Hi, I want us to do a robot vacuum for people who would never spend real money on one: small flats, hard floors, bought on impulse from our web shop. It should sweep, vacuum, wipe with a cloth, shine UV on the floor and put a fine mist into the room. This is a cheap product, so cost comes first in every choice. Plan on 100,000 a year.

It has to get under furniture with 75 mm of clearance and through 320 mm gaps between chair legs, counting everything that sticks out. Keep it under 850 g empty. It should run 90 minutes, move at 0.1 m/s or more, and get itself away from walls and furniture. It must hold at least 70 ml of dust and 20 ml of water, and carry 0.1 kg in all, damp cloth included. Charging is with the cable we already stock (5 V, 0.5 A, 3.5 x 1.35 mm barrel plug), in four hours at most. Marketing wants 1,800 Pa of suction on the listing. The UV must go out when someone lifts the robot or turns it over. We need IEC 62471 for the lamp and UN 38.3 for the battery. Expect people to switch it on with a foot.

It ships by courier in a plain carton, so it should survive 0.8 m drops. Returns will come from hair in the brushes, clogged filters and spilt water. Owners must be able to clean or change brushes, filter and cloth without tools, and a spill while filling must not kill it. We have the usual small-appliance set-up: presses and a toolroom, rubber and foam converters, metal stampers, turners and die casters, spring and wire shops, board assembly, welding, painting and printing, and catalogue suppliers for motors, bearings and cells.

The designer's answer:

**What the brief turns into**

At the limits the robot weighs 0.85 + 0.1 kg, or 9.3 N. Ninety minutes on a small cell allows about 3 W for everything. Cost rules out most sensors, so mechanics must do the steering.

**1. A round body with the bin in the middle**

The shell is 248 mm across. A 6 mm foam band makes it 260 mm. A square of that width would measure 368 mm over its corners and jam as soon as it turned in a 320 mm gap. The deck is at 65 mm.

The bin lifts out under a 136 mm lid. A rear drawer would need the space of the fan and its outlet. Drive and water tank sit at the front, cell and board at the sides.

**2. One motor drives and steers**

Two driven wheels would need a second drive gearmotor and bridge, plus a moving bumper with switches. Instead, both wheels are fixed on one axle in a carrier that swivels freely. The gearmotor's shaft is the kingpin, and its 14-tooth pinion turns a 22-tooth crown gear on the axle. While the tyres grip, the carrier keeps its heading. When the body is blocked they slip, and the pinion walks the carrier round until they can roll. No wire crosses the swivel. The price is that the robot cannot follow a planned path.

With the mass at the body's centre, the wheels carry 46/112 of it, 3.8 N. A plain collar of 12 mm mean diameter would take 0.2 x 3.8 x 6 = 4.6 N mm of friction, so a 688 ball bearing carries the nose.

**3. One gearbox for three jobs**

Drive and both brushes use the same gearmotor, three in all: a 130-size motor and three 12:40 stages, 37:1. Two stages would give 11:1 and about 5 N mm rated, less than it takes to swing the carrier.

| Axis | Needs | Has |
|---|---|---|
| Kingpin | 0.68 x 14 x 14/22 = 6 N mm to swing the carrier at a grip of 0.3 (see section 6); 18 at 0.9 | 17 rated, 92 stalled |
| Each brush | bristle drag, to be measured | 17 N mm, or 0.36 N at 48 mm |
| Fan | 0.55 N mm at 11,000 rpm, estimated | 0.55 rated; no margin, to be tested |

On grippy floors the drive exceeds its rating only while it turns away. Wheel speed is 6,500/58 = 112 rpm, so the robot does 0.16 m/s. The gearbox shafts run in plain acetal bores.

**4. Brushes that feed the slot**

The brushes stand 146 mm apart and sweep a 48 mm radius. That leaves 50 mm between their circles, which is the width of the suction slot. They turn in opposite senses and throw dirt toward it. The 47 mm carrier fits in the same gap. The hubs are meant to pull off by hand, so that hair can be cut away.

**5. Air speed before suction**

The fan should move about 1.05 l/s, still to be tested. Through the 50 x 5 mm slot (245 mm²) that is 4.3 m/s; an 80 mm slot would drop it to 2.7 m/s. Draft opens the mouth to 5.5 mm, though, and the 3.9 m/s there only just match the fall of 0.5 mm sand: the mouth must be made narrower, or the fan be shown to move more air. The air rises through a chimney in the bin, lifts a silicone flap, drops its dirt and passes the filter before it reaches the fan. A moulded duct replaces hoses.

**6. A cloth that does not stop the wheels**

Two springs press the mop plate down with 0.5 N. At a friction of 0.5 that costs 0.25 N. The tyres hold 1.14 N at a grip of 0.3, but the pinion's torque also twists the carrier, so one tyre slips and the carrier swings at 1.14 / (1 + 14 x 14 / (22 x 13)) = 0.68 N. Pressing with 2 N would take more than that. The drag of lip, brushes and feeler has to be measured against the 0.43 N left.

**7. Water to be kept away from the board**

A 16 mm piezo mesh disc makes the mist, fed by a cotton wick. A pump and nozzle would add a motor and hoses. The tank cover is welded on, and foam gaskets seal the fill neck and the mist port. The bin stands in a closed pocket of the top shell that drains through the base, and the base has four more drains. But the holes for button, charging socket and status LED open straight above the board, with 0.25 mm all round the button and no seal. A cover or seals must keep spills off the board there; the model has none yet.

**8. A lamp that the floor switches on**

Short-wave UV shines through quartz, since ordinary clear plastics absorb that light. An acetal feeler rides on the floor. Once it drops 1 mm, its switch breaks the lamp's supply without the controller. A tilt switch covers turning over.

**9. Power, button and leads**

One protected 18650 cell gives 3.7 x 1.5 = 5.55 Wh. Seven leads plug into the main board from the side, and each plug fits only its own socket, except that the two brush leads may swap. Leads that cross the base lie in forks. The button presses its switch through a rubber pad, and six legs pass a foot's weight to a post under the board.

**Making it at 100,000 a year**

- Shells, lid, grille and mop plate: moulded ABS, with 2 mm walls on the shells and 1° of draft on the main walls. The lid's hooks need two slides; the hooks of mop plate and bin cover are formed through windows.
- Gears, gear cases, carrier and impeller: moulded acetal, which runs on steel with low friction and grips a pressed shaft.
- Bin, tank and brush hubs: moulded PP, which stands water and washing.
- Shafts: headed stainless steel with collars and knurls, so pressed parts stop in place.
- Tyres, disc seal and plug: moulded silicone. Floor lip: extruded. Band, gaskets and filter: die cut. Motor straps: stamped steel. Springs: coiled stainless wire.
- Bought: motors, cell, bearing, pins, piezo disc, switches, bristle tufts, quartz window and 44 thread-forming screws.

**Assembly and service**

1. Build the three gearmotors and screw them into the base.
2. From below, fit the bearing, carrier, pinion, axle with wheels, and carrier cover.
3. Fit idlers, feeler, lip, lamp and cell.
4. Fit fan, mist unit and board, then plug in the leads, the cell's last.
5. Set in button and grille, and close with six screws from below. No lead goes to the top shell.
6. Add bin gaskets, band, mop plate, felt washers, bin, plug, lid, brushes and cloth.

The owner is to remove lid, bin, filter, brushes and cloth by hand. The wick needs the case opened.

**Check against the brief**

- 75 mm clearance: met, 67.2 mm at the button.
- 320 mm gap: met, 260 mm over the band and 276 mm at the widest line through a bristle tip.
- 850 g: met, about 0.75 kg.
- 0.1 kg carried: met; it is in the drive loads above.
- 90 minutes: to be tested. 5.55 Wh / 2.9 W gives 115 minutes with a new cell, and still 92 when a fifth of its capacity is gone. A 1.2 Ah cell of the same size would give 92 minutes only while new.
- Stocked cable: met, a 3.5 x 1.35 mm socket and a charger that draws 0.45 of the 0.5 A.
- Charging in four hours: to be tested. 1.5 Ah / 0.45 A is 3.3 h, plus the taper; at 0.4 A it would be 3.75 h before the taper.
- 0.1 m/s: to be tested, with the drag named in section 6. The gearing gives 0.16 m/s, and about 0.13 at 3.0 V.
- Dust and water: met, about 80 ml and 25 ml.
- 1,800 Pa: missed. The tips run at 29 m/s, and 1.2 x 29² is only 1,000 Pa before losses. Expect a few hundred; the listing must not claim more. 1,800 Pa needs tips beyond √(1,800 / 1.2) = 39 m/s, and √(3,600 / 1.2) = 55 m/s if half is lost. The fan would then draw 1.1 x (55 / 29)³ = 7.5 W instead of 1.1 W, so it takes a stronger motor and 1.5 x 9.3 / 3.7 = 3.8 Ah of cells, which at 0.45 A charge in over eight hours, not in four: is the claim worth that to you?
- UV out when lifted: met when the robot is lifted clear. Missed when only the nose is raised, because the feeler sits in line with the idlers and stays down. A second feeler and switch at the nose, in series with the first, must cut the lamp then; its place beside brushes and carrier has to be worked out, and its travel too, since ahead of the wheels the first one's would catch on sills over 1.2 mm and stop the motors at a 1 mm step down. The model below still lacks this, the drop sensors and the vent of the next paragraph, the cover or seals over the board and the stronger fan asked about above; all but the fan hold up its release.
- UV out when turned over, IEC 62471, UN 38.3, 0.8 m drops, foot on the button and escape from walls: to be tested.
- Spills: missed until the openings above the board are covered or sealed; then to be tested.
- Brushes, filter and cloth without tools: met for filter and cloth; the force that pulls off a brush is to be tested.
- Cost: not costed; parts, tools and assembly at 100,000 a year have to be priced before release.

Other weak spots: there are no drop sensors, so stairs must be blocked off, and a robot that falls could hit someone below. Sensors round the underside must stop the drive at an edge, whichever way the carrier points; their number and cost have to be worked out. The robot then waits there to be carried off, since only slipping tyres turn the carrier. The nozzle is 3 mm above the floor and catches on higher sills. If wheels and carrier both jam, the stalled motor puts 92/4.1 = 22 N on the small bevel teeth, so the controller cuts a stall within 0.2 s. The fill plug's vent is open, so a full tank can drip when turned over; a vent that lets air in but no water out has to replace it.

design.py (build123d, millimetres) builds the pieces and their assembly, and ends with product, the parts list, where each made piece names the folder of its shop programs. Its other words: bodies: what moves as one, the first standing still; joins: how the copies of a body hold; joints: a tree, each at 0 in the pose drawn; holds_by: the pair that keeps a setting, or hand, or load; loose: taken away before the rest moves; lifted: off the floor for this move; stops: copies that meet at the end of a range; couples: gears, screws, belts and cables; rolls: how it runs on the floor; springs: their two ends; cables: drawn only; order: each copy with the way it comes from, and how far; show: about six seconds of the product at work; along: threaded on before the wire is fixed; planet: wheels on a carrier; in_place: wound, tied or threaded where it sits; limbs: a latch, tab or flap that bends as part of its piece; yearly: how many are made in a year; spec: the ratings, loads, sizes and flows of such a product; drives: what moves each axis; tools: tool points with their payload. Part 1 of 3:

FILE: design.py
"""Round floor robot that sweeps, vacuums, wipes, shines UV on the floor and sprays mist. It travels toward -y."""
import functools
import math

from build123d import *


# Mouldings and their screws
DRAFT, RIB_DRAFT = 1, 0.6
WALL, THIN, ROOT_R = 2, 1.6, 0.6
PLAY, GEAR_PLAY = 0.2, 0.15  # running fits; closer where the mesh of fine teeth depends on them
GRIP = 0.06  # press fits of acetal on steel
SCREW_D, SCREW_L, PILOT, CLEAR, BOSS = 2.3, 8, 1.8, 2.6, 5
CASE_SCREW_D, CASE_SCREW_L, CASE_PILOT, CASE_CLEAR = 2.6, 10, 2.05, 3.1

# Body
BODY_R, HEIGHT = 124, 65
UNDER_Z, SEAM_Z, SEAM_GAP, LAP, LAP_TAPER = 8, 30, 0.2, 2, 8
FLOOR_Z = UNDER_Z + WALL
BILGE_R = 7
SIDE_TOP, SHOULDER_ARC, CREASE, STEP_FOOT = (123.85, 39), 28, (116.8, 57.2), (110.6, 61)
WING_R, WING_Z = 108.5, 63
BEVEL_R = 107.5, 102.5
SCOOP_X, SCOOP_Y, SCOOP_R = 76, -38, 122  # the arcs between wings and deck
PANEL_W, PANEL_R = 79, 110
BLEND = 1.5  # along the edges of deck, panel and lid's recess
BAND_T, BAND_H, BAND_Z, BAND_GAP = 6, 20, 19.5, 41  # gap in degrees
TOWER_R, TOWER_ANGLES, TOWER_Z = 108, (-63, -18, 48, 132, 198, 243), 48
TOWER_BORE, CUP_D, CUP_H = 6.4, 6, 1.5  # the cups on the towers find the top shell's bosses
POST_BORE, POST_TIP = 5, 7  # hollow posts under the board and the tank
DRAINS, DRAIN_D = ((39, -66), (-33, -70), (72, 4), (-56, -8)), 3

# Lid
LID_R, LID_GAP = 68.2, 0.4
LEDGE_Z, TRAY_Z = WING_Z - WALL, 58
RECESS, RECESS_Y, RECESS_DEPTH = (66, 10, 4), -36.5, 0.8
NOTCH_R, NOTCH_Y = 11, 67.5
HOOK_X, HOOK_YS, HOOK_W, CATCH_Z, BARB = 55, (-26, 22), 6, 50, 0.8
LID_RIB_L, HOOK_SLOT, DAM_Z = 92, (2.8, HOOK_W + 0.8), TRAY_Z + 1.5

# Controls
BUTTON_AT, BUTTON_D, BUTTON_TOP = (-91, 8), 17, 67.2
BUTTON_FLANGE_Z = 61.5, 62.7  # clear of the shell, so that no tolerance presses the switch
BUTTON_PAD, BUTTON_STROKE, LEG_R = (5, 3), 0.8, 5.85
JACK_AT, JACK_HOLE = (-94, -10), 5
LED_AT, LED_D = (-80.5, -10), 3
MIST_AT, MIST_PORT = (0, -90.5), 9.5

# Grille
GRILLE_W, GRILLE_Z, GRILLE_CORNER, GRILLE_GAP, GRILLE_LEAN = 86.4, (15.4, 51.8), 7, 0.25, 2.2
STAR_ROWS, STAR_COLUMNS, STAR_PITCH, STAR_Z, STAR_ARM = 7, 12, (6.6, 4.9), 19.3, (2.2, 1.1)
FLANGE_X, FLANGE_R, FLANGE_Z = (41.5, 48), (120.1, 121.6), (23, 38)

# Gearmotor, three alike: x runs from the output to the motor
MODULE, PINION_TEETH, WHEEL_TEETH, SHIFT, BACKLASH = 0.5, 12, 40, 0.4, 0.1
CENTRES = MODULE * (PINION_TEETH + WHEEL_TEETH) / 2
STAGE = WHEEL_TEETH / PINION_TEETH
MOTOR_X = 3 * CENTRES
CASE_R, CASE_L, CASE_H = 13, 35, 12.4
GEARBOX_H = CASE_H + THIN
EAR_XS, EAR_D = (-17, 54.5), 7
SPIGOT_D, SPIGOT_H = 7, 1.5
PIN_D, PIN_L, PIN_Z, SHAFT_D = 2, 12, 0.85, 3
COLLAR_D, COLLAR_T, TIP_D, END_WALL = 4.6, 1, 2.5, 1.2  # what is pressed on a shaft stops at its collar, or on the floor of a blind bore
PINION_W, WHEEL_W, OUTPUT_W, OUTPUT_HUB = 3.6, 2.4, 3, 6.6
GEAR_ZS = 2, 5.2, 8.2  # output and second gear, first gear, motor pinion
END_PLAY = 0.3
LIP_RELIEF = 8  # length of the cover's lip that is left out beside the first gear

# Motor of size 130 and its strap
MOTOR_D, MOTOR_FLATS, MOTOR_L, MOTOR_CAP, MOTOR_TABS = 20.1, 15.1, 25, 5, 3
MOTOR_BOSS, MOTOR_BOSS_H, MOTOR_SHAFT, MOTOR_SHAFT_L, TAB_X = 6.1, 1.6, 2, 9, 6.6
STRAP_T, STRAP_R, STRAP_W, STRAP_LEG, STRAP_SCREW, STRAP_TIP = 0.5, 0.5, 9, 7.7, 13.8, 17.5
MOTOR_PAD_D, MOTOR_PAD_T = 12, 1.5
STRAP_H = MOTOR_L + MOTOR_PAD_T * 2 / 3

# Side brushes; left and right are as seen from the front
BRUSH_X, BRUSH_Y, BRUSH_R, TUFTS = 73, -66, 48, 6
BRUSH_TURNS = 54, 31  # at -x and at +x
TUFT_D, TUFT_TIP, TUFT_SLOPE = 2.5, (6.4, 2.4), 11.5
HUB_R, HUB_Z, TUFT_ROOT = 11, (3.6, 9), (6, 6.7)
PEG, PEG_Z = 2.1, 4.8
CRUSH_RIB_D, CRUSH = 0.3, 0.09  # ribs in the hub's socket, and how much closer than the peg they stand
FELT_D, FELT_T = 12, 1
HUB_WELL_D, HUB_WELL_Z = 25, HUB_Z[1] + FELT_T
BRUSH_BOX_Z = HUB_WELL_Z + WALL + 0.3

# Swivel drive
SWIVEL_AT, WHEEL_R, WHEEL_X, TYRE_W, RIM_R, RIDGE = (0, -66), 14, 13, 6, 12, (0.7, 2)
AXLE_D, WHEEL_HUB = SHAFT_D, 7.2
AXLE_L = 2 * (WHEEL_X - END_WALL) + WHEEL_HUB
BEVEL_MODULE, SWIVEL_TEETH, CROWN_TEETH, BEVEL_FACE, PINION_BACK = 0.7, 14, 22, 3, 11.2
CARRIER_R, CARRIER_Z, CARRIER_ROOF, CHEEK_X, CHEEK_T, CARRIER_SCREW_Y = 23.5, 4, 29, 7.4, 1.5, 16
WELL_R, WELL_Z = 24.7, 31.2
BEARING_BORE, BEARING_D, BEARING_W, BEARING_RINGS, BEARING_Z = 8, 16, 5, (10.6, 11), 31.4  # ball bearing 688, shielded
NECK_Z = BEARING_Z + BEARING_W
DRIVE_Z = 39  # the face of the drive motor, which hangs under its gearbox
KINGPIN_Z, PINION_TOP = (21.2, DRIVE_Z + GEARBOX_H + SPIGOT_H + 0.3), CARRIER_ROOF - PLAY

# Idlers
IDLER_X, IDLER_Y, IDLER_W, IDLER_HUB, IDLER_PIN_L = 85, 46, 8, 10, 16
HOOD_R, HOOD_SCREW_Y, PIN_BLOCK = 15, 21, (IDLER_PIN_L + 4, 4.4)
SEAT_Z = 15.4  # low bosses in the base

# Floor feeler beside the left idler, and its switch
FEELER_X, FEELER_D, FEELER_FLANGE, FEELER_T, FEELER_RAMP, FEELER_DROP, FEELER_RISE = 17, 12, 14, 1.2, 30, 2, 1.2
FEELER_AT, FEELER_TOP = (FEELER_X - IDLER_X, IDLER_Y), WHEEL_R + FEELER_DROP + FEELER_T
DETECTOR_SIZE, DETECTOR_TAGS, DETECTOR_OUT = (6, 8, 7), (5, 4), 1.6
DETECTOR_Z = FEELER_TOP + DETECTOR_OUT

# Air path
SLOT, INLET_Y, OUTLET_Y, NOZZLE_Z = (50, 5), -19, 38, 3  # the fan's 1.05 l/s rise through the slot at 4.3 m/s, which lifts crumbs and 0.5 mm sand
LAND_Z, GASKET_T, GASKET_GAP, GASKET_WEB, BIN_Z, SPOUT_Z, SPOUT_T = SEAT_Z + THIN, 4, 1.3, 4.7, 23.3, 26.6, 1.5
BIN_W, BIN_YS, BIN_H, BIN_CORNERS, BAFFLE_H, SOCKET_GAP, SOCKET_H = 88, (-33, 47), 30, (5, 14), 22, 1.9, 3.8
BIN_MID, BIN_TOP = sum(BIN_YS) / 2, BIN_Z + BIN_H + THIN
POCKET_GAP, POCKET_WIDE, POCKET_WALL, POCKET_Z, POCKET_DRAIN = 1.6, 2, 1.5, (19, 20.6), (37, -17)
LUG, LATCH_W, FIN_X, FIN = (0.7, 11), 8, 30, (38, 5.5)
FLAP, FLAP_T, FLAP_Y, FLAP_PEGS, FLAP_PEG_D, FLAP_HOLE, FLAP_OPEN = (56, 16.4, 2), 0.3, -22.8, ((-20, -26.5), (0, -26.5), (20, -26.5)), 3.4, 3, 35
FLAP_ROOT = FLAP_PEGS[0][1] + FLAP_PEG_D / 2 + 0.3
FILTER_Y, FILTER_T, MESH, MESH_T = 27, 2, (76, 24, 1.5), 0.5
FAN_AT, EYE_D, SCROLL_Z, FAN_MOTOR_Z = (-18, 85), 22, 26.2, 33.8
DUCT_CORNERS, DUCT_R, DUCT_RIM = ((-25, OUTLET_Y), (23, OUTLET_Y), (-12, 91), (-25, 91)), 7, 4.4
IMPELLER_R, IMPELLER_Z, IMPELLER_H, BLADES = 25, 17.8, 7.6, 9
VOLUTE = (0.5, 26.5), (-2.5, 29.5), (2.5, 34.5)  # centre along y and radius of each arc
TONGUE_ANGLE, MOUTH_Y = 55, 27
FAN_LUGS = (-33.5, 6), (-19.5, -31), (38.5, -4)  # from the fan's axis
FAN_FEET = (-47, 58), (28, 58), (23, 103)
LIP_Y, LIP_L, LIP_T = -11.5, 60, 1.6

# Mop
STRIP, STRIP_T, STRIP_DY, CLOTH, CLOTH_T = (88, 11, 3), 1, 10, (120, 42, 17), 1.5
PLATE, PLATE_Y, PLATE_Z, PLATE_RIM = (120, 40, 15), 74, STRIP_T + CLOTH_T, 3
MOP_DROP, MOP_RISE, MOP_HOOK_W, MOP_HOOK_T, MOP_HOOK_LEAN = 2, UNDER_Z - PLATE_Z - PLATE_RIM, 8, 1.2, 3
MOP_SPRING_X, MOP_SPRING_D, MOP_SPRING_WIRE, MOP_SPRING_Z = 48, 5, 0.3, (PLATE_Z + THIN, 13)

# Mist unit
TANK_XS, TANK_YS, TANK_Z = (-42, -22.5, 30), (-107, -82, -39), (37.8, 52.4)
TANK_TOP = TANK_Z[1] + THIN
TANK_EARS = (35.5, -94), (-47.5, -72)
FILL_AT, FILL_D = (-32, -48), 8
TANK_RESTS, TANK_GASKET = (FILL_AT, (-35, -100)), (17, 11, 3)
WELD_GRIP, WELD_DEPTH = 0.3, 1.2
DISC_D, DISC_T, SEAL_D, SEAL_BORE, SEAL_H, SEAL_SQUEEZE, DISC_Z = 16, 0.8, 19, 12, 3.6, 0.7, 1.4
RETAINER_X, WICK_D, SPRING_D, SPRING_WIRE, SPRING_L = 14.5, 8, 7, 0.35, 4
WICK_Z, RETAINER_R, RETAINER_Z = TANK_Z[0] + THIN, SEAL_D / 2 + 1.8, TANK_TOP + SEAL_H
PORT_GASKET_Z = HEIGHT - WALL - TANK_GASKET[2] * 2 / 3

# Cell, size 18650 with its protection board
CELL_D, CELL_L, CELL_AT = 18.4, 68, (83.5, 4, 20.4)
SADDLE_DX, CLAMP_Y, CLAMP_W, PAD, PAD_T = 22, 14.5, 9, (8, 12, 1), 3

# Boards
BOARD_T, BOARD_Z, BOARD_HOLE, LEAD_HOLE, JACK_PIN_HOLE = 1.6, 51.9, 2.7, 0.9, 1.4
SOCKET_EDGE, PLUG_OUT, SOCKET_WALL = -65, 2, 0.6
BOARD_CORNERS = (SOCKET_EDGE, -17), (SOCKET_EDGE, 68), (-88, 68), (-100, 52), (-110, 27), (-110, -17)
BOARD_SCREWS = (-105, -11), (-77.5, 1), (-105.5, 24.5), (-69, 63.5)
# Side-entry sockets: pitch, hole, body behind and before the pins, beyond the end pins, and height
SERIES = {"JST PH": (2, 0.75, 1.35, 6.25, 1.95, 4.8), "JST XH": (2.5, 1, 2.3, 9.2, 2.45, 6.1), "PicoBlade": (1.25, 0.5, 1.05, 4.45, 1.5, 3.5)}
# Series, ways and y of each lead's socket: a plug fits only its own, and the two brushes' may change places
LEADS = {"left brush": ("JST PH", 2, -12), "right brush": ("JST PH", 2, -2.5), "lamp": ("JST PH", 4, 9), "drive": ("JST PH", 3, 21.5),
         "cell": ("JST XH", 3, 34), "fan": ("JST XH", 2, 46), "mist": ("PicoBlade", 2, 55.5)}
SWITCH_H, SWITCH_PINS, SWITCH_TRAVEL = 5, (6.5, 4.5), 0.25
JACK_H, JACK_PINS, LED_PINS = 9, 5, 2.54
BOARD_TOP = BOARD_Z + BOARD_T
LAMP_Y, LAMP_Z, LAMP_BOARD, LAMP_SCREW_X, LAMP_PADS = 11, 15, (76, 20), (-27, 33.5), (-35, 3)
WINDOW = 22, 12, 1
WIRE_D, CELL_WIRE_D, MIST_WIRE_D = 1.1, 1.3, 0.8
HARNESS_X, HARNESS_Y, CELL_LEAD_Y, FORK_XS, FORK_Y = -46, -30, 23.7, (-34, 24), -16

UP = Align.CENTER, Align.CENTER, Align.MIN
DOWN = Align.CENTER, Align.CENTER, Align.MAX


def polar(r, angle, centre=(0, 0)):
    return centre[0] + r * math.cos(math.radians(angle)), centre[1] + r * math.sin(math.radians(angle))


def lean(height, angle=DRAFT):
    return abs(height) * math.tan(math.radians(angle))


TOWERS = [polar(TOWER_R, angle) for angle in TOWER_ANGLES]
BRUSHES = [(side * BRUSH_X, BRUSH_Y) for side in (-1, 1)]
IDLERS = [(side * IDLER_X, IDLER_Y) for side in (-1, 1)]
HOOKS = [(side * HOOK_X, y) for side in (-1, 1) for y in HOOK_YS]
HOOK_PLACES = [Pos(x, y) * Rot(Z=180 * (x < 0)) for x, y in HOOKS]
HOODS = [Pos(x, y, WHEEL_R) * Rot(Z=180 * (x > 0)) for x, y in IDLERS]
MOP_SPRINGS = [(side * MOP_SPRING_X, PLATE_Y) for side in (-1, 1)]
POSTS = ((*BOARD_SCREWS, BUTTON_AT), BOARD_Z), (TANK_EARS, TANK_Z[1] - THIN)
STRAP_SCREWS = [(0, side * STRAP_SCREW) for side in (-1, 1)]
DRIVE_POSTS = [(SWIVEL_AT[0] + x, SWIVEL_AT[1]) for x in EAR_XS]
CLAMP_SCREWS = [(CELL_AT[0], CELL_AT[1] + side * CLAMP_Y) for side in (-1, 1)]


def turned(*corners):
    """A solid about z through corners (r, z); a third number is the radius of the arc that arrives there."""
    with BuildPart() as solid:
        with BuildSketch(Plane.XZ):
            with BuildLine():
                for a, b in zip(corners, corners[1:] + corners[:1]):
                    RadiusArc(a[:2], b[:2], b[2]) if len(b) == 3 else Line(a[:2], b)
            make_face()
        revolve(axis=Axis.Z)
    return solid.part


def drafted(outline, z0, z1, angle=DRAFT):
    """The outline at z0, drawn to z1 and narrowing on the way by the draft."""
    prisms = []
    for face in outline.faces():
        prism = Solid.extrude(Pos(Z=z0) * face, (0, 0, z1 - z0))
        sides = [side for side in prism.faces() if abs(side.normal_at().Z) < 0.5]
        prisms.append(prism.draft(sides, Plane((0, 0, z0), z_dir=(0, 0, z1 - z0)), angle) if angle else prism)
    return Part(prisms)


def peg(d, z0, z1, angle=DRAFT):
    """A boss or core pin, d across at z0."""
    return turned((0, z0), (d / 2, z0), (d / 2 - lean(z1 - z0, angle), z1), (0, z1))


def pilot(mouth, end, d=PILOT):
    """The core pin of a screw's or plug's hole, d across in its middle."""
    return peg(d + lean(end - mouth, RIB_DRAFT), mouth, end, RIB_DRAFT)


def boss(top, d=BOSS - 0.4, angle=RIB_DRAFT):
    """A post on the base's floor, rounded at its root."""
    foot = d / 2 + lean(top - FLOOR_Z, angle)
    return turned((0, top), (d / 2, top), (foot, FLOOR_Z + ROOT_R), (foot + ROOT_R, FLOOR_Z, -ROOT_R), (foot + ROOT_R, FLOOR_Z - 0.5), (0, FLOOR_Z - 0.5))


def slab(width, length, corner, z0, z1, angle=DRAFT):
    """A rib, pad or pocket that has this size at z0."""
    with BuildSketch() as outline:
        if not corner:
            Rectangle(width, length)
        elif 2 * corner < min(width, length):
            RectangleRounded(width, length, corner)
        else:
            SlotOverall(max(width, length), min(width, length), rotation=90 * (length > width))
    return drafted(outline.sketch, z0, z1, angle)


def duct(grow, z0, z1, angle=DRAFT):
    """The suction slot's outline, wider all round by grow."""
    return slab(SLOT[0] + 2 * grow, SLOT[1] + 2 * grow, SLOT[0], z0, z1, angle)


def make_washer(outer, inner, thickness):
    """A ring cut from sheet, from z = 0 up."""
    with BuildPart() as washer:
        Cylinder(outer / 2, thickness, align=UP)
        Hole(inner / 2)
    return washer.part


# ---------------------------------------------------------------- shells

def side_profile(inset):
    """The body's side from the underside to the crease."""
    foot = BODY_R - 0.3
    return ((foot - BILGE_R, UNDER_Z + inset), (foot - inset, UNDER_Z + BILGE_R, inset - BILGE_R), (BODY_R - inset, SEAM_Z),
            (SIDE_TOP[0] - inset, SIDE_TOP[1]), (CREASE[0] - 0.82 * inset, CREASE[1] - 0.7 * inset, inset - SHOULDER_ARC))


@functools.cache
def top_skin(inset=0):
    """The top shell's outside as one solid; with inset, the room under it."""
    wing, deck, low = WING_Z - inset, HEIGHT - inset, STEP_FOOT[1] - 4 - inset
    bottom = SEAM_Z + SEAM_GAP - inset
    with BuildPart() as scoop:
        for side, mode in ((1, Mode.ADD), (-1, Mode.INTERSECT)):
            with Locations((side * (SCOOP_X - SCOOP_R), SCOOP_Y)):
                add(peg(2 * (SCOOP_R - 2 + inset), wing - 2, deck + 1, -35), mode=mode)
        split(bisect_by=Plane.XZ.offset(-30))
    with BuildPart() as horseshoe:
        add(turned((0, wing - 1), (BEVEL_R[0] - inset / 2, wing - 1), (BEVEL_R[0] - inset / 2, wing), (BEVEL_R[1] - inset / 4, deck), (0, deck)))
        add(scoop.part, mode=Mode.SUBTRACT)
        if not inset:
            fillet(horseshoe.faces().sort_by(Axis.Z)[-1].edges(), BLEND)
    with BuildPart() as panel:
        add(peg(2 * (PANEL_R - 0.8 * inset), deck, low, -18))
        with Locations((0, -BODY_R / 2)):
            add(slab(PANEL_W - 1.6 * inset, BODY_R, 0, deck, low, -25), mode=Mode.INTERSECT)
        if not inset:
            fillet([edge for edge in panel.edges() if edge.bounding_box().min.Y < -BODY_R / 2 and edge.bounding_box().max.Z > deck - 0.1], BLEND)
    with BuildPart() as skin:
        edge = [(WING_R - 0.4 * inset, wing)] if inset else [(WING_R + 0.8, wing - 0.4), (WING_R, wing, -1)]
        add(turned((0, bottom), (BODY_R - inset, bottom), *side_profile(inset)[3:], (STEP_FOOT[0] - 0.65 * inset, STEP_FOOT[1] - 0.85 * inset), *edge, (0, wing)))
        add(horseshoe.part)
        add(panel.part)
        well, ledge, tray = LID_R + LID_GAP + inset, LEDGE_Z - inset, TRAY_Z - inset
        add(turned((0, tray), (well - 3.3, tray), (well - 3.1, ledge), (well, ledge), (well + 0.05, wing - 0.4), (well + 1.7, deck + 0.3), (0, deck + 0.3)), mode=Mode.SUBTRACT)
        with Locations((0, NOTCH_Y)):  # finger notch
            add(peg(2 * (NOTCH_R + inset), deck + 0.3, tray, 14), mode=Mode.SUBTRACT)
    return skin.part


@functools.cache
def base_skin(inset=0):
    """The base's outside as one solid; with inset, the room in it."""
    top = SEAM_Z + 2 * inset
    return turned((0, UNDER_Z + inset), *side_profile(inset)[:2], (BODY_R - inset + lean(2 * inset), top), (0, top))


def grille_window(gap):
    """The grille's outline as a prism through the rear wall."""
    half, (low, high) = GRILLE_W / 2 + gap, GRILLE_Z
    right = [(half - lean(SEAM_Z - low, GRILLE_LEAN), low - gap), (half, SEAM_Z), (half - lean(high - SEAM_Z, GRILLE_LEAN), high + gap)]
    with BuildPart() as window:
        with BuildSketch(Plane.XZ.offset(-104)) as outline:
            Polygon(*right, *[(-x, z) for x, z in right[::-1]], align=None)
            fillet([v for v in outline.vertices() if abs(v.Y - SEAM_Z) > 1], GRILLE_CORNER + gap)
        extrude(amount=-60)
    return window.part


def bin_outline(grow, wide=0):
    """The bin at its rim, larger all round by grow, and at each side by wide as well."""
    with BuildSketch() as outline:
        with Locations((0, BIN_MID)):
            Rectangle(BIN_W + 2 * (grow + wide), BIN_YS[1] - BIN_YS[0] + 2 * grow)
        fillet(outline.vertices().group_by(Axis.Y)[0], BIN_CORNERS[0] + grow)
        fillet(outline.vertices().group_by(Axis.Y)[-1], BIN_CORNERS[1] + grow)
    return outline.sketch


def bin_pocket(grow, floor):
    """The pocket that the bin stands in, from the tray down."""
    return drafted(bin_outline(POCKET_GAP + grow, POCKET_WIDE), TRAY_Z, floor)


def hook_slot(grow, z0, z1):
    """The slot that one of the lid's hooks passes, in the hook's coordinates."""
    with BuildPart() as slot:
        with Locations((0.1 - HOOK_SLOT[0] / 2, 0)):
            add(slab(HOOK_SLOT[0] + 2 * grow, HOOK_SLOT[1] + 2 * grow, 0, z0, z1, -RIB_DRAFT))
    return slot.part


def make_top_shell():
    under_tray, seam = TRAY_Z - WALL, SEAM_Z + SEAM_GAP
    with BuildPart() as shell:
        add(top_skin())
        add(top_skin(WALL), mode=Mode.SUBTRACT)
        add(peg(2 * (BODY_R - 0.5), seam - 1, seam + LAP + 0.1, LAP_TAPER), mode=Mode.SUBTRACT)  # lap, 0.4 clear of the base's lip
        add(grille_window(GRILLE_GAP), mode=Mode.SUBTRACT)
        with BuildPart(mode=Mode.PRIVATE) as bosses:
            with Locations(*TOWERS):
                add(peg(CUP_D - 0.6, TOWER_Z, HEIGHT, -RIB_DRAFT))
            add(top_skin(0.75 * WALL), mode=Mode.INTERSECT)
        add(bosses.part)
        with Locations(*TOWERS):
            add(pilot(TOWER_Z, LEDGE_Z - 0.5, CASE_PILOT), mode=Mode.SUBTRACT)
        # the bin's pocket keeps fingers, dirt and water from the electrics, and drains through the base
        add(bin_pocket(POCKET_WALL, POCKET_Z[0]))
        add(bin_pocket(0, POCKET_Z[1]), mode=Mode.SUBTRACT)
        with Locations((0, INLET_Y), (0, OUTLET_Y)):
            add(duct(SPOUT_T + 0.9, *POCKET_Z, 0), mode=Mode.SUBTRACT)
        with Locations(POCKET_DRAIN):
            add(peg(DRAIN_D + 2.6, POCKET_Z[0], SEAT_Z))
            add(peg(DRAIN_D, POCKET_Z[1], SEAT_Z, -DRAFT), mode=Mode.SUBTRACT)
        # the fill hole, and for each hook a catch under the tray and a dam on it
        with Locations(FILL_AT):
            add(peg(FILL_D + 4, TRAY_Z, under_tray, 0), mode=Mode.SUBTRACT)
        with Locations(*HOOK_PLACES):
            with Locations((0.9, 0)):
                add(slab(1.8, HOOK_W + 4, 0, under_tray + 0.5, CATCH_Z, RIB_DRAFT))
            add(hook_slot(1.2, DAM_Z, TRAY_Z))
            add(hook_slot(0, DAM_Z, CATCH_Z - 1), mode=Mode.SUBTRACT)
        for spot, d, sink in ((BUTTON_AT, BUTTON_D + 0.5, 0.2), (JACK_AT, JACK_HOLE, 1.1), (LED_AT, LED_D + 0.2, 0.6), (MIST_AT, MIST_PORT, 1)):
            with Locations((*spot, HEIGHT)):
                CounterSinkHole(d / 2, d / 2 + sink, WALL + 0.01, 90)
        for spot in (MIST_AT, JACK_AT):  # their rims are blended
            fillet([edge for edge in shell.edges().filter_by(GeomType.CIRCLE) if math.dist(edge.arc_center, (*spot, HEIGHT)) < WALL - 0.5], 1)
    return shell.part


def air_duct(grow):
    """The duct in the base, from the bin's outlet to the fan's eye."""
    with BuildSketch() as outline:
        Polygon(*DUCT_CORNERS, align=None)
        offset(amount=DUCT_R + grow)
    return outline.sketch


@functools.cache
def base_pockets():
    """All that is cored from the underside"""
    below, seat, ledge, spigot = UNDER_Z - 1, (BEARING_D - GRIP) / 2, BEARING_D / 2 - 1.2, SPIGOT_D / 2 + 0.05
    with BuildPart() as pockets:
        with Locations(*TOWERS):
            add(peg(TOWER_BORE, TOWER_Z - WALL, below, -DRAFT))
        for spots, top in POSTS:
            with Locations(*spots):
                add(peg(POST_BORE, top - POST_TIP - THIN, below, -DRAFT))
        with Locations(SWIVEL_AT):  # the well, the seat of the bearing's outer ring, and that of the drive's spigot
            add(turned((0, below), (WELL_R, below), (WELL_R - lean(WELL_Z - below), WELL_Z), (seat + 0.4, WELL_Z), (seat, WELL_Z + 0.4), (seat, NECK_Z),
                       (ledge, NECK_Z), (ledge, NECK_Z + 0.8), (spigot, NECK_Z + 0.8), (spigot, DRIVE_Z), (0, DRIVE_Z)))
        with Locations(DRIVE_POSTS[1]):
            add(peg(3.4, DRIVE_Z - 7, below, -2))
        with Locations(*IDLERS):
            add(slab(IDLER_HUB + 0.6, 2 * HOOD_R, 0, WHEEL_R, below, -3))
        with Locations(*BRUSHES):
            add(peg(HUB_WELL_D, HUB_WELL_Z, below, -3))
        with Locations(*MOP_SPRINGS):
            add(peg(MOP_SPRING_D + 0.8, MOP_SPRING_Z[1], below, -3))
        with Locations((0, INLET_Y)):
            add(duct(0, SPOUT_Z, NOZZLE_Z - 1, -RIB_DRAFT))
    return pockets.part


def make_base():
    root, ear_z = FLOOR_Z - 0.5, BRUSH_BOX_Z + CASE_H - THIN
    with BuildPart() as base:
        add(base_skin())
        add(peg(2 * (BODY_R - 1.05), SEAM_Z, SEAM_Z + LAP, LAP_TAPER))  # lip
        add(base_skin(WALL), mode=Mode.SUBTRACT)
        add(grille_window(GRILLE_GAP), mode=Mode.SUBTRACT)
        with BuildPart(mode=Mode.PRIVATE) as ribs:
            for side in (-1, 1):
                with Locations(Rot(Z=side * 22) * Pos(0, FLANGE_R[0] - 2.95)):  # behind the grille's flange, and tied to the wall
                    add(slab(1.6, 6, 0, root, FLANGE_Z[1] - 2, RIB_DRAFT))
                    with Locations(Pos(0, -1.9) * Rot(Z=side * 52) * Pos(0, 6.5)):
                        add(slab(1.4, 13, 0, root, SEAM_Z - 1, RIB_DRAFT))
                with Locations(Pos(CELL_AT[:2]) * Rot(Z=90 - side * 90) * Pos(CELL_L / 2 + 1.3, 0)):  # stop for the cell's end, with two gussets
                    add(slab(1.4, 12, 0, root, CELL_AT[2] - 2, RIB_DRAFT))
                    with Locations((3, -4), (3, 4)):
                        add(slab(6, 1.4, 0, root, CELL_AT[2] - 3, RIB_DRAFT))
            with Locations(*TANK_RESTS):  # they take the push on the fill plug, and a knock
                for size in ((8, THIN), (THIN, 8)):
                    add(slab(*size, 0, root, TANK_Z[0], RIB_DRAFT))
            with BuildPart(mode=Mode.SUBTRACT):
                add(peg(2 * BODY_R + 20, root - 1, SEAM_Z, 0))
                add(base_skin(WALL / 2), mode=Mode.SUBTRACT)
        add(ribs.part)
        with Locations(*TOWERS):
            add(boss(TOWER_Z + CUP_H, TOWER_BORE + 2 * THIN, DRAFT))
            add(peg(CUP_D, TOWER_Z, TOWER_Z + CUP_H, -20), mode=Mode.SUBTRACT)
            add(peg(CASE_CLEAR, TOWER_Z, TOWER_Z - WALL, 0), mode=Mode.SUBTRACT)
        for spots, top in POSTS:  # one stands under the button's switch, and takes no screw
            with Locations(*spots):
                add(boss(top - POST_TIP, POST_BORE + 2 * THIN, DRAFT))
                add(peg(BOSS - 0.4, top, top - POST_TIP, -RIB_DRAFT))
                add(pilot(top, top - POST_TIP), mode=Mode.SUBTRACT)
        # swivel well with the boss for its bearing
        with Locations(SWIVEL_AT):
            add(peg(2 * (WELL_R + THIN), root, WELL_Z + WALL))
            add(peg(BEARING_D + 3.6, WELL_Z + WALL, DRIVE_Z - 0.2))
        with Locations(DRIVE_POSTS[0]):
            add(peg(BOSS, DRIVE_Z, WELL_Z + WALL, -DRAFT))
        with Locations(DRIVE_POSTS[1]):
            add(peg(6, DRIVE_Z, root, -2))
        with Locations(*DRIVE_POSTS):
            add(peg(PILOT, DRIVE_Z, DRIVE_Z - 5.8, 0), mode=Mode.SUBTRACT)
        with Locations(*BRUSHES):  # roofs of the hubs' wells, tied to the posts before them
            add(peg(HUB_WELL_D + 2 * THIN, HUB_WELL_Z + WALL, root, -3))
            with Locations((0, EAR_XS[0] + 2)):
                add(slab(BOSS - 1, 4, 0, HUB_WELL_Z + WALL, root, -3))
            add(peg(SPIGOT_D + 0.1, HUB_WELL_Z + WALL, HUB_WELL_Z, 0), mode=Mode.SUBTRACT)
        for spots, top in (([(x, y + ear) for x, y in BRUSHES for ear in EAR_XS], ear_z), (CLAMP_SCREWS, CELL_AT[2])):
            with Locations(*spots):
                add(boss(top))
                add(pilot(top, FLOOR_Z), mode=Mode.SUBTRACT)
        # idler wells, and the feeler's guide
        with Locations(*IDLERS):
            add(slab(IDLER_HUB + 0.6 + 2 * THIN, 2 * (HOOD_R + THIN), 0, WHEEL_R, root, -DRAFT))
            add(slab(*PIN_BLOCK, 0, WHEEL_R, root, -DRAFT))
            with Locations((0, 0, WHEEL_R)):
                Cylinder(PIN_D / 2, IDLER_PIN_L + 0.4, rotation=(0, 90, 0), mode=Mode.SUBTRACT)
        with Locations(FEELER_AT):
            add(boss(WHEEL_R, FEELER_D + 2 * WALL))
            add(peg(FEELER_D + 0.3, WHEEL_R, UNDER_Z), mode=Mode.SUBTRACT)
        # the nozzle, which rises as a spout into the bin
        with Locations((0, INLET_Y)):
            add(duct(SPOUT_T + 0.2, NOZZLE_Z, UNDER_Z + 0.5, -8))
            add(duct(SPOUT_T, SPOUT_Z, root, -RIB_DRAFT))
        with Locations((0, LIP_Y)):
            add(slab(LIP_L + 0.4, LIP_T, 0, FLOOR_Z, UNDER_Z, 0), mode=Mode.SUBTRACT)
        with BuildPart():
            add(drafted(air_duct(1.4), SEAT_Z, root, -RIB_DRAFT))
            add(drafted(air_duct(0), SEAT_Z, root, RIB_DRAFT), mode=Mode.SUBTRACT)
        # the mop's springs stand in wells, and its hooks pass two slots
        with Locations(*MOP_SPRINGS):
            add(peg(MOP_SPRING_D + 0.8 + 2 * THIN, MOP_SPRING_Z[1] + THIN, root, -3))
        with Locations((0, PLATE_Y)), GridLocations(PLATE[0] - 1, 0, 2, 1):
            add(slab(2.4, MOP_HOOK_W + 2 * PLAY, 0, FLOOR_Z, UNDER_Z, 0), mode=Mode.SUBTRACT)
        with Locations(POCKET_DRAIN):
            add(boss(LAND_Z, DRAIN_D + 6.4))
            add(peg(DRAIN_D + 3.6, LAND_Z, FLOOR_Z), mode=Mode.SUBTRACT)
        with Locations(POCKET_DRAIN, *DRAINS):
            add(peg(DRAIN_D, FLOOR_Z, UNDER_Z, 0), mode=Mode.SUBTRACT)
        hood_screws = [(x, y + side * HOOD_SCREW_Y) for x, y in IDLERS for side in (-1, 1)]
        lamp_screws = [(x, LAMP_Y) for x in LAMP_SCREW_X]
        for spots, top in ((hood_screws, WHEEL_R), (lamp_screws, LAMP_Z), (FAN_FEET, SEAT_Z)):
            with Locations(*spots):
                add(boss(top))
        with Locations(*hood_screws, *lamp_screws, *FAN_FEET):
            add(pilot(SEAT_Z, UNDER_Z - 1), mode=Mode.SUBTRACT)
        with Locations((0, LAMP_Y)):
            add(slab(WINDOW[0] + 0.6, WINDOW[1] + 0.6, 0, FLOOR_Z, FLOOR_Z - WINDOW[2], 0), mode=Mode.SUBTRACT)
            add(slab(WINDOW[0] - 4, WINDOW[1] - 4, 2, FLOOR_Z, UNDER_Z, 0), mode=Mode.SUBTRACT)
        # cradle for the cell, and forks for the harness, which the floor of the bin's pocket closes
        with Locations(CELL_AT[:2]):
            with GridLocations(2 * SADDLE_DX, 0, 2, 1):
                add(slab(1.4, CELL_D + 4, 0, root, CELL_AT[2] - 2, RIB_DRAFT))
            with Locations((0, 0, CELL_AT[2])):
                Cylinder(CELL_D / 2, CELL_L, rotation=(0, 90, 0), mode=Mode.SUBTRACT)
        with Locations(Pos(HARNESS_X, FORK_Y) * Rot(Z=90), *[Pos(x, y) for x in FORK_XS for y in (HARNESS_Y, CELL_LEAD_Y)]):
            with GridLocations(0, CELL_WIRE_D + 1.3, 1, 2):
                add(slab(4, 1.3, 0, root, POCKET_Z[0] - 0.3, RIB_DRAFT))
        add(base_pockets(), mode=Mode.SUBTRACT)
    return base.part


def make_lid():
    ramp = CATCH_Z + 0.13  # at 45 degrees: the four hooks hold about 30 N, and let go when the lid is lifted at the notch
    hook = [(0, LEDGE_Z + 0.5), (0, ramp), (BARB, ramp - BARB), (BARB, CATCH_Z - 1), (-0.2, CATCH_Z - 3), (-1.2, CATCH_Z - 3), (-1.5, LEDGE_Z + 0.5)]
    with BuildPart() as lid:
        add(peg(2 * LID_R, LEDGE_Z, WING_Z, 2))
        fillet(lid.edges().group_by(Axis.Z)[-1], 0.8)
        with Locations((0, RECESS_Y)):
            add(slab(*RECESS, WING_Z, WING_Z - RECESS_DEPTH, 35), mode=Mode.SUBTRACT)
        fillet(lid.faces().sort_by(Axis.Z)[-1].inner_wires()[0].edges(), BLEND / 2)
        with Locations(*[(0, y) for y in HOOK_YS]):  # ribs in line with the hooks; they press the bin on its gaskets
            add(slab(LID_RIB_L, 1.35, 0, LEDGE_Z, BIN_TOP, RIB_DRAFT))
        with BuildPart(mode=Mode.PRIVATE) as arm:
            with BuildSketch(Plane.XZ):
                Polygon(*hook, align=None)
            extrude(amount=HOOK_W / 2, both=True)
            add(slab(10, HOOK_W, 0, LEDGE_Z + 1, CATCH_Z - 4), mode=Mode.INTERSECT)
        with Locations(*HOOK_PLACES):
            add(arm.part)
    return lid.part


def grille_skin(inset):
    return turned((0, UNDER_Z + inset), *side_profile(inset), (0, side_profile(inset)[-1][1]))


def grille_flanges(outer, inner=FLANGE_R[0]):
    with BuildPart() as flanges:
        add(turned((inner, FLANGE_Z[0]), (outer, FLANGE_Z[0]), (outer, FLANGE_Z[1]), (inner, FLANGE_Z[1])))
        with BuildSketch(Plane.XZ.offset(-100)):
            with Locations((0, SEAM_Z)), GridLocations(sum(FLANGE_X), 0, 2, 1):
                Rectangle(FLANGE_X[1] - FLANGE_X[0], 40)
        extrude(amount=-100, mode=Mode.INTERSECT)
    return flanges.part


def make_grille():
    arm, width = STAR_ARM
    stars = [((k - (STAR_COLUMNS - 1 - row % 2) / 2) * STAR_PITCH[0], STAR_Z + row * STAR_PITCH[1]) for row in range(STAR_ROWS) for k in range(STAR_COLUMNS - row % 2)]
    with BuildSketch() as star:
        with PolarLocations(0, 3, -90):
            with Locations((arm / 2 - width / 4, 0)):
                SlotOverall(arm + width / 2, width)
    skin, window = grille_skin(-0.2), grille_window(0)
    with BuildPart() as grille:
        add(skin)
        add(grille_skin(WALL), mode=Mode.SUBTRACT)
        add(window, mode=Mode.INTERSECT)
        fillet([edge for edge in grille.edges() if all(solid.shell().distance_to(edge @ 0.5) < 0.01 for solid in (skin, window))], 0.5)
        add(grille_flanges(FLANGE_R[1]))  # they lie behind the shells' walls
        add(grille_flanges(BODY_R - 1) & window)
        with BuildSketch(Plane.XZ.offset(-104)):
            with Locations(*stars):
                add(star.sketch)
        extrude(amount=-30, mode=Mode.SUBTRACT)
    return grille.part


def make_band():
    with BuildPart() as band:
        with BuildSketch(Plane.XZ.rotated((0, 0, 90 + BAND_GAP / 2))):
            with Locations((BODY_R, BAND_Z)):
                Rectangle(BAND_T, BAND_H, align=Align.MIN)
        revolve(axis=Axis.Z, revolution_arc=360 - BAND_GAP)
    return band.part


def make_button():
    """Its origin is on the board. A rubber pad presses the switch, with 15 N at most: the legs pass a foot's weight to the post under the board."""
    r = BUTTON_D / 2
    low, high, top = (z - BOARD_TOP for z in (*BUTTON_FLANGE_Z, BUTTON_TOP))
    with BuildPart() as button:
        add(turned((r - 1.4, low), (r + 1.5, low), (r + 1.5, high), (r + 0.05, high), (r, top - 2), (r - 0.5, top - 0.5), (r - 1.2, top, -0.75), (0, top), (0, top - THIN), (r - 1.7, top - THIN)))
        add(turned((3, top - 0.2), (3.8, top - 0.2), (3.9, top), (2.9, top)), mode=Mode.SUBTRACT)  # ring that the finger finds
        with PolarLocations(0, 3, 30, 180):  # ribs that carry the pad
            add(slab(BUTTON_D - 2, 1.25, 0, low, top - 1, -RIB_DRAFT))
        with PolarLocations(LEG_R, 6, 30):
            add(slab(1.5, 1.25, 0, low, BUTTON_STROKE, RIB_DRAFT))
    return button.part


def make_button_pad():
    """A self-adhesive rubber foot, from z = 0 down."""
    return peg(BUTTON_PAD[0], 0, -BUTTON_PAD[1], 7.6)


# ---------------------------------------------------------------- gearmotor

def half_tooth(radius, pitch_radius, thickness):
    """Half the angle that an involute tooth of 20 degrees takes up at this radius."""
    angle, base = math.radians(20), pitch_radius * math.cos(math.radians(20))
    here = math.acos(min(base / radius, 1))
    return thickness / 2 / pitch_radius + math.tan(angle) - angle - math.tan(here) + here


def spur(teeth, shift, turn=0):
    """A spur gear's outline, with a tooth on +x before it is turned."""
    pitch = MODULE * teeth / 2
    root, tip = pitch + MODULE * (shift - 1.25), pitch + MODULE * (shift + 1)
    start = max(root + 0.2, pitch * math.cos(math.radians(20)))
    thickness = MODULE * (math.pi / 2 + 2 * shift * math.tan(math.radians(20))) - BACKLASH * teeth / (PINION_TEETH + WHEEL_TEETH)
    flank = [(r, math.degrees(half_tooth(r, pitch, thickness))) for r in (start, (start + tip) / 2, tip)]
    edges, step = [], 360 / teeth
    for middle in (turn + k * step for k in range(teeth)):
        up, down = ([polar(r, middle + side * a) for r, a in flank[::-side]] for side in (-1, 1))
        feet = [polar(root, middle + a) for a in (-flank[0][1], flank[0][1], step - flank[0][1])]
        edges += [Edge.make_line(feet[0], up[0]), Edge.make_three_point_arc(*up), Edge.make_line(up[-1], down[0]),
                  Edge.make_three_point_arc(*down), Edge.make_line(down[-1], feet[1]), Edge.make_line(feet[1], feet[2])]
    return Face(Wire(edges))


def bore(d, z0, z1, lead=0.3):
    """A hole with a lead-in at both ends."""
    return turned((0, z0), (d / 2 + lead, z0), (d / 2, z0 + lead), (d / 2, z1 - lead), (d / 2 + lead, z1), (0, z1))


def pin_seat(mouth, end, d=PIN_D):
    """A blind hole with a lead-in, which grips a pin or the end of a shaft."""
    r, lead = (d - GRIP) / 2, math.copysign(0.2, end - mouth)
    return turned((0, mouth), (r + 0.2, mouth), (r, mouth + lead), (r, end), (0, end))


def collar(z):
    """The corners of a shaft's collar, from z up."""
    return (SHAFT_D / 2, z), (COLLAR_D / 2, z), (COLLAR_D / 2, z + COLLAR_T), (SHAFT_D / 2, z + COLLAR_T)


def shaft_tip(length):
    """The corners of a shaft's thinner end, from z = 0 up; its knurl passes through the bores for the full diameter."""
    return (0, 0), (TIP_D / 2 - 0.25, 0), (TIP_D / 2, 0.25), (TIP_D / 2, length), (SHAFT_D / 2, length + 0.45)


def shaft_end(length):
    return (SHAFT_D / 2, length - 0.3), (SHAFT_D / 2 - 0.3, length), (0, length)


def make_motor_pinion():
    """The motor's shaft bottoms in its nose, which sets it level with its wheel."""
    tip = GEARBOX_H - MOTOR_SHAFT_L - GEAR_ZS[2]
    with BuildPart() as gear:
        extrude(spur(PINION_TEETH, SHIFT, 180 / PINION_TEETH), PINION_W)
        add(peg(4.4, 0, tip - END_WALL))
        add(pin_seat(PINION_W, tip, MOTOR_SHAFT), mode=Mode.SUBTRACT)
    return gear.part


def make_compound_gear():
    with BuildPart() as gear:
        extrude(spur(PINION_TEETH, SHIFT, 180 / PINION_TEETH), PINION_W)
        extrude(Pos(Z=PINION_W) * spur(WHEEL_TEETH, -SHIFT), WHEEL_W)
        add(bore(PIN_D + GEAR_PLAY, 0, PINION_W + WHEEL_W), mode=Mode.SUBTRACT)
    return gear.part


def make_output_gear():
    with BuildPart() as gear:
        extrude(spur(WHEEL_TEETH, -SHIFT), OUTPUT_W)
        add(peg(4.8, OUTPUT_W, OUTPUT_HUB, RIB_DRAFT))
        add(turned((3.6, OUTPUT_W), (3.7, THIN), (7.4, THIN), (7.5, OUTPUT_W)), mode=Mode.SUBTRACT)
        add(bore(SHAFT_D - GRIP, 0, OUTPUT_HUB), mode=Mode.SUBTRACT)
    return gear.part


def case_outline(inset):
    with BuildSketch() as outline:
        with Locations((CASE_L / 2, 0)):
            SlotCenterToCenter(CASE_L, 2 * (CASE_R - inset))
    return outline.sketch


def case_flange():
    """The case's rim with its two mounting ears and the lugs for the motor's strap."""
    with BuildSketch() as outline:
        add(case_outline(0))
        with Locations((sum(EAR_XS) / 2, 0)):
            SlotCenterToCenter(EAR_XS[1] - EAR_XS[0], EAR_D)
        with Locations((MOTOR_X, 0)):
            SlotCenterToCenter(2 * STRAP_SCREW, EAR_D, rotation=90)
    return outline.sketch


def make_gear_case():
    with BuildPart() as case:
        add(drafted(case_outline(0), CASE_H - THIN, 0))
        add(drafted(case_flange(), CASE_H, CASE_H - THIN, 0))
        with Locations((MOTOR_X, 0)):
            add(slab(BOSS - 0.2, 2 * STRAP_SCREW + BOSS - 0.2, BOSS, CASE_H - THIN, CASE_H - 6.6))
        add(drafted(case_outline(THIN - 0.1), CASE_H, THIN), mode=Mode.SUBTRACT)
        add(peg(SPIGOT_D, 0, -SPIGOT_H))
        for k, d in enumerate((6, 4.6, 4.6)):  # thrust faces
            with Locations((k * CENTRES, 0)):
                add(peg(d, THIN, GEAR_ZS[k == 2]))
        add(bore(SHAFT_D + GEAR_PLAY, -SPIGOT_H, GEAR_ZS[0]), mode=Mode.SUBTRACT)
        for k in (1, 2):
            with Locations((k * CENTRES, 0)):
                add(pin_seat(GEAR_ZS[k - 1], PIN_Z), mode=Mode.SUBTRACT)
        with Locations(*[(x, 0, CASE_H) for x in EAR_XS]):
            Hole(CLEAR / 2)
        with Locations(*[(MOTOR_X, y, CASE_H) for _, y in STRAP_SCREWS]):
            Hole(PILOT / 2)
    return case.part

def make_gear_cover():
    tops = GEAR_ZS[0] + OUTPUT_HUB + COLLAR_T, GEAR_ZS[0] + PINION_W + WHEEL_W, GEAR_ZS[1] + PINION_W + WHEEL_W
    with BuildPart() as cover:
        add(drafted(case_flange(), CASE_H, GEARBOX_H, 0))
        add(drafted(case_outline(THIN), CASE_H, CASE_H - 0.9, 8))  # lip that enters the case
        add(drafted(case_outline(THIN + 1.2), CASE_H, CASE_H - 0.9, -8), mode=Mode.SUBTRACT)
        with Locations((2 * CENTRES, 0)):  # the first gear runs level with the lip when its end play is taken up
            add(slab(LIP_RELIEF, 2 * CASE_R, 0, CASE_H, CASE_H - 0.9, -8), mode=Mode.SUBTRACT)
        add(peg(SPIGOT_D, GEARBOX_H, GEARBOX_H + SPIGOT_H))
        for k, d in enumerate((6.4, 4.4, 4.4)):
            with Locations((k * CENTRES, 0)):
                face = tops[k] + END_PLAY
                add(peg(d, CASE_H, face))
                add(pin_seat(face, PIN_Z + PIN_L + PLAY) if k else bore(SHAFT_D + GEAR_PLAY, face, GEARBOX_H + SPIGOT_H), mode=Mode.SUBTRACT)
        with Locations((MOTOR_X, 0, GEARBOX_H)):
            Hole(MOTOR_BOSS / 2 + 0.05)
        with Locations(*[(x, 0, GEARBOX_H) for x in EAR_XS], *[(MOTOR_X, y, GEARBOX_H) for _, y in STRAP_SCREWS]):
            Hole(CLEAR / 2)
    return cover.part


def make_pin(d, length):
    """A dowel to ISO 2338, from z = 0 up."""
    with BuildPart() as pin:
        Cylinder(d / 2, length, align=UP)
        chamfer(pin.edges().filter_by(GeomType.CIRCLE), d / 10)
    return pin.part


def make_motor():
    """Size 130, standing on its front face; the shaft points down."""
    with BuildPart() as motor:
        for inset, z, length in ((0, 0, MOTOR_L - MOTOR_CAP), (1, MOTOR_L - MOTOR_CAP, MOTOR_CAP)):
            with BuildSketch(Plane.XY.offset(z)):
                Circle((MOTOR_D - inset) / 2)
                Rectangle(MOTOR_D + 1, MOTOR_FLATS - inset, mode=Mode.INTERSECT)
            extrude(amount=length)
        fillet(motor.faces().sort_by(Axis.Z)[0].edges(), 0.9)
        Cylinder(MOTOR_BOSS / 2, MOTOR_BOSS_H, align=DOWN)
        Cylinder(MOTOR_SHAFT / 2 + 0.02, 2 * MOTOR_BOSS_H + 2, mode=Mode.SUBTRACT)
        with Locations((0, 0, MOTOR_L)):
            Cylinder(MOTOR_BOSS / 2, MOTOR_TABS / 2, align=UP)
            with GridLocations(2 * TAB_X, 0, 2, 1):  # terminals
                Box(0.4, 2, MOTOR_TABS, align=UP)
    return motor.part


def make_motor_shaft():
    """The motors are ordered with a straight knurl at the tip, where pinion or impeller is pressed on."""
    with BuildPart() as shaft:
        with Locations((0, 0, -MOTOR_SHAFT_L)):
            Cylinder(MOTOR_SHAFT / 2, MOTOR_SHAFT_L + MOTOR_BOSS_H + 0.9, align=UP)
        chamfer(shaft.edges().group_by(Axis.Z)[0], 0.2)
    return shaft.part


def make_capacitor():
    """A ceramic disc across the motor's terminals, in the motor's coordinates."""
    with BuildPart() as capacitor:
        with Locations((0, 0, MOTOR_L + MOTOR_TABS - 0.4)):
            Cylinder(0.22, 2 * TAB_X - 0.4, rotation=(0, 90, 0))
            with Locations((0, 1.6)):
                Cylinder(2, 1.4)
    return capacitor.part


def make_motor_strap():
    t, leg = STRAP_T, STRAP_LEG
    right = [(leg, STRAP_H), (leg, 0), (STRAP_TIP, 0), (STRAP_TIP, t), (leg + t, t), (leg + t, STRAP_H + t)]
    with BuildPart() as strap:
        with BuildSketch(Plane.YZ) as section:
            Polygon(*right, *[(-y, z) for y, z in right[::-1]], align=None)
            for corners, radius in (((right[0], right[4]), STRAP_R), ((right[1], right[5]), STRAP_R + t)):
                fillet([v for v in section.vertices() if any(math.dist((abs(v.X), v.Y), c) < 0.01 for c in corners)], radius)
        extrude(amount=STRAP_W / 2, both=True)
        fillet([e for e in strap.edges().filter_by(Axis.Z) if abs(e.center().Y) > STRAP_TIP - 0.1], 2)
        Hole(MOTOR_BOSS / 2 + 0.1)
        with Locations(*STRAP_SCREWS):
            Hole(CLEAR / 2)
    return strap.part


def make_motor_pad():
    """Drawn at its free height: the strap squeezes it, and so presses the motor on its seat."""
    return make_washer(MOTOR_PAD_D, MOTOR_BOSS + 0.1, MOTOR_PAD_T)


def make_screw(d, length):
    """Thread-forming pan head screw with a cross recess."""
    head = 0.95 * d
    with BuildPart() as screw:
        add(turned((0, -length), (0.1 * d, -length), (d / 2, 0.8 * d - length), (d / 2, 0), (head, 0), (head, 0.45 * d), (0.63 * d, 0.83 * d, -0.45 * d), (0, 0.83 * d)))
        with Locations((0, 0, 0.83 * d)):
            for size in ((d, 0.2 * d), (0.2 * d, d)):
                Box(*size, 0.5 * d, align=DOWN, mode=Mode.SUBTRACT)
    return screw.part


# ---------------------------------------------------------------- side brushes

BRUSH_SHAFT_L = BRUSH_BOX_Z + GEARBOX_H + SPIGOT_H - 0.2 - PEG_Z
PEG_L, BRUSH_GEAR_Z = HUB_Z[1] - PEG_Z, BRUSH_BOX_Z + GEAR_ZS[0] - PEG_Z
BRUSH_SHAFT = (0, 0), (PEG / 2, 0), (SHAFT_D / 2, 0.45), *collar(BRUSH_GEAR_Z + OUTPUT_HUB), *shaft_end(BRUSH_SHAFT_L)
TUFT_L, TUFT_NECK = BRUSH_R - TUFT_ROOT[0], HUB_R - TUFT_ROOT[0] + 0.5
TUFT_BEND = lean(TUFT_L, TUFT_SLOPE) + TUFT_TIP[1] / 2 - TUFT_ROOT[1] / math.cos(math.radians(TUFT_SLOPE))  # by the floor
HUB_PARTING = TUFT_ROOT[1] - lean(HUB_R - TUFT_ROOT[0], TUFT_SLOPE)
TUFT_PLACES = [Rot(Z=k * 360 / TUFTS) * Pos(TUFT_ROOT[0], 0, TUFT_ROOT[1]) * Rot(Y=90 + TUFT_SLOPE) for k in range(TUFTS)]


def make_brush_shaft():
    """The square peg carries the hub; the gear sits on a knurl, against the collar."""
    with BuildPart() as shaft:
        Box(PEG, PEG, PEG_L, align=UP)
        with Locations((0, 0, PEG_L)):
            Cylinder(COLLAR_D, BRUSH_SHAFT_L, align=UP)
        add(turned(*BRUSH_SHAFT), mode=Mode.INTERSECT)
    return shaft.part


def make_brush_hub(tufted=True):
    """It is moulded round the roots of the tufts. The socket's flats drive it, and four crush ribs hold it on the peg, so that it goes on and off by hand."""
    low, high = HUB_Z
    with BuildPart() as hub:
        add(peg(2 * HUB_R, HUB_PARTING, low, 2))
        fillet(hub.edges().group_by(Axis.Z)[0], 0.8)
        add(peg(2 * HUB_R, HUB_PARTING, high, 2))
        with PolarLocations(7.7, TUFTS, 180 / TUFTS):  # cored between the tufts and round the socket
            add(peg(4.2, high, low + 1.4, 2), mode=Mode.SUBTRACT)
        add(turned((2.6, high), (2.7, low + 1.4), (4.1, low + 1.4), (4.2, high)), mode=Mode.SUBTRACT)
        add(slab(PEG + PLAY, PEG + PLAY, 0, high, PEG_Z - 0.2, 0), mode=Mode.SUBTRACT)
        with PolarLocations((PEG - CRUSH + CRUSH_RIB_D) / 2, 4):
            add(peg(CRUSH_RIB_D, PEG_Z - 0.2, high, 0))
        add(slab(PEG + 0.5, PEG + 0.5, 0, high, high - 0.4, 40), mode=Mode.SUBTRACT)
        if tufted:
            with Locations(*TUFT_PLACES):
                add(tuft_root(), mode=Mode.SUBTRACT)
    return hub.part


def tuft_root():
    """The bristles' ends are fused to a head."""
    r = TUFT_D / 2
    return turned((0, 0), (r + 0.25, 0), (r + 0.25, 0.7), (r, 1), (r, TUFT_NECK), (0, TUFT_NECK))


def make_tuft(bend=TUFT_BEND):
    """A bundle of nylon bristles along z, which fans out toward its tip; the floor bends it toward -x."""
    r = TUFT_D / 2
    with BuildPart() as tuft:
        for z, across, high in ((TUFT_NECK, r - 0.05, r - 0.1), (0.6 * TUFT_L, 1.8, r - 0.1), (TUFT_L, TUFT_TIP[0] / 2, TUFT_TIP[1] / 2)):
            u = (z - TUFT_NECK) / (TUFT_L - TUFT_NECK)
            with BuildSketch(Plane((-bend * (3 * u ** 2 - u ** 3) / 2, 0, z))):
                Ellipse(across, high, rotation=90)
        loft()
        add(tuft_root())
        for k in (-3, -1, 1, 3):
            with Locations(Pos(0, k * TUFT_TIP[0] / 10.5, TUFT_L + 0.2) * Rot(X=-1.2 * k)):
                Box(4 * TUFT_D, 0.25, 14 - abs(k), align=DOWN, mode=Mode.SUBTRACT)
    return tuft.part


def make_felt_washer():
    return make_washer(FELT_D, SHAFT_D + PLAY, FELT_T)


# ---------------------------------------------------------------- swivel drive

KINGPIN_TIP, KINGPIN_GEAR_Z = PINION_TOP - KINGPIN_Z[0], DRIVE_Z + GEARBOX_H - GEAR_ZS[0] - OUTPUT_HUB - KINGPIN_Z[0]
KINGPIN = *shaft_tip(KINGPIN_TIP), *collar(KINGPIN_GEAR_Z - COLLAR_T), *shaft_end(KINGPIN_Z[1] - KINGPIN_Z[0])
AXLE_TIP, SLEEVE_END = WHEEL_HUB - END_WALL, CHEEK_X - END_PLAY / 2 - COLLAR_T
AXLE_PROFILE = *shaft_tip(AXLE_TIP), *collar(AXLE_L / 2 + SLEEVE_END), *[(r, AXLE_L - z) for r, z in shaft_tip(AXLE_TIP)[::-1]]


def make_kingpin():
    """Its upper end stands proud of the gearbox, for an anvil while the pinion is pressed on."""
    return turned(*KINGPIN)


def make_axle():
    return turned(*AXLE_PROFILE)


def make_bearing_ring(inner, outer, edge=0):
    with BuildPart() as ring:
        add(make_washer(outer, inner, BEARING_W))
        if edge:
            chamfer(ring.edges().filter_by(GeomType.CIRCLE).group_by(SortBy.RADIUS)[-1], edge)
    return ring.part


def bevel_teeth(teeth, mate, back, turn):
    """A straight bevel gear about z, with its apex at the origin and a flat back; a gap lies on +x before it is turned."""
    cone, m = math.atan2(teeth, mate), BEVEL_MODULE
    pitch, reach = m * teeth / 2, m * math.hypot(teeth, mate) / 2
    virtual = pitch / math.cos(cone)
    section = lambda h: (pitch + h * math.cos(cone), reach * math.cos(cone) - h * math.sin(cone))
    tip, inner = section(0.9 * m), 1 - BEVEL_FACE / reach

    def flank(h, side, z):
        r, depth = section(h)
        angle = 180 / teeth - math.degrees(half_tooth(virtual + h, virtual, m * math.pi / 2 - BACKLASH)) / math.cos(cone)
        return (*polar(r * z / depth, side * angle), z)

    def gap(z):
        left, right = ([flank(h * m, side, z) for h in (-1.25, -0.5, 0.25, 1)] for side in (1, -1))
        return Wire([Edge.make_line(*left[:2]), Edge.make_three_point_arc(*left[1:]), Edge.make_three_point_arc(left[3], flank(1.3 * m, 0, z), right[3]),
                     Edge.make_three_point_arc(*right[:0:-1]), Edge.make_line(right[1], right[0]), Edge.make_line(right[0], left[0])])

    front = tip[1] * inner
    with BuildPart() as gear:
        add(turned((0, front + 0.4), (tip[0] * inner - 1.4, front + 0.4), (tip[0] * inner, front), tip, (tip[0], back), (0, back)))
        with PolarLocations(0, teeth, turn):
            add(Solid.make_loft([gap(front - 0.5), gap(back + 0.5)], ruled=True), mode=Mode.SUBTRACT)
    return gear.part


def make_swivel_pinion():
    """Its origin is on the wheel axle. The kingpin bottoms in it, which sets the mesh."""
    top = PINION_TOP - WHEEL_R
    with BuildPart() as gear:
        add(bevel_teeth(SWIVEL_TEETH, CROWN_TEETH, PINION_BACK, 0))
        add(peg(6.2, PINION_BACK, top))
        add(pin_seat(top, KINGPIN_Z[0] - WHEEL_R, TIP_D), mode=Mode.SUBTRACT)
    return gear.part


def make_crown_gear():
    """Its sleeve stops at the axle's collar; the two fill the room between the carrier's cheeks, which keeps it in mesh."""
    half = CHEEK_X - END_PLAY / 2
    with BuildPart() as gear:
        add(bevel_teeth(CROWN_TEETH, SWIVEL_TEETH, half, 180 / CROWN_TEETH))
        add(peg(6, half - 2, -SLEEVE_END, RIB_DRAFT))
        add(turned((3, half), (3.1, half - 1.4), (5.4, half - 1.4), (6.4, half)), mode=Mode.SUBTRACT)
        r = (AXLE_D - GRIP) / 2
        add(turned((0, -SLEEVE_END), (r + 0.25, -SLEEVE_END), (r + 0.15, -2), (r, -1), (r, half - 0.3), (r + 0.3, half), (0, half)), mode=Mode.SUBTRACT)
    return gear.part


def cheeks(root):
    """Two walls right across the carrier or its cover, which shut the gears off from the wheels and their grit."""
    with BuildPart() as walls:
        with GridLocations(2 * CHEEK_X + CHEEK_T, 0, 2, 1):
            add(slab(CHEEK_T, 2 * CARRIER_R, 0, WHEEL_R, root, -RIB_DRAFT))
        add(peg(2 * CARRIER_R - 2.4, WHEEL_R, root), mode=Mode.INTERSECT)
    return walls.part
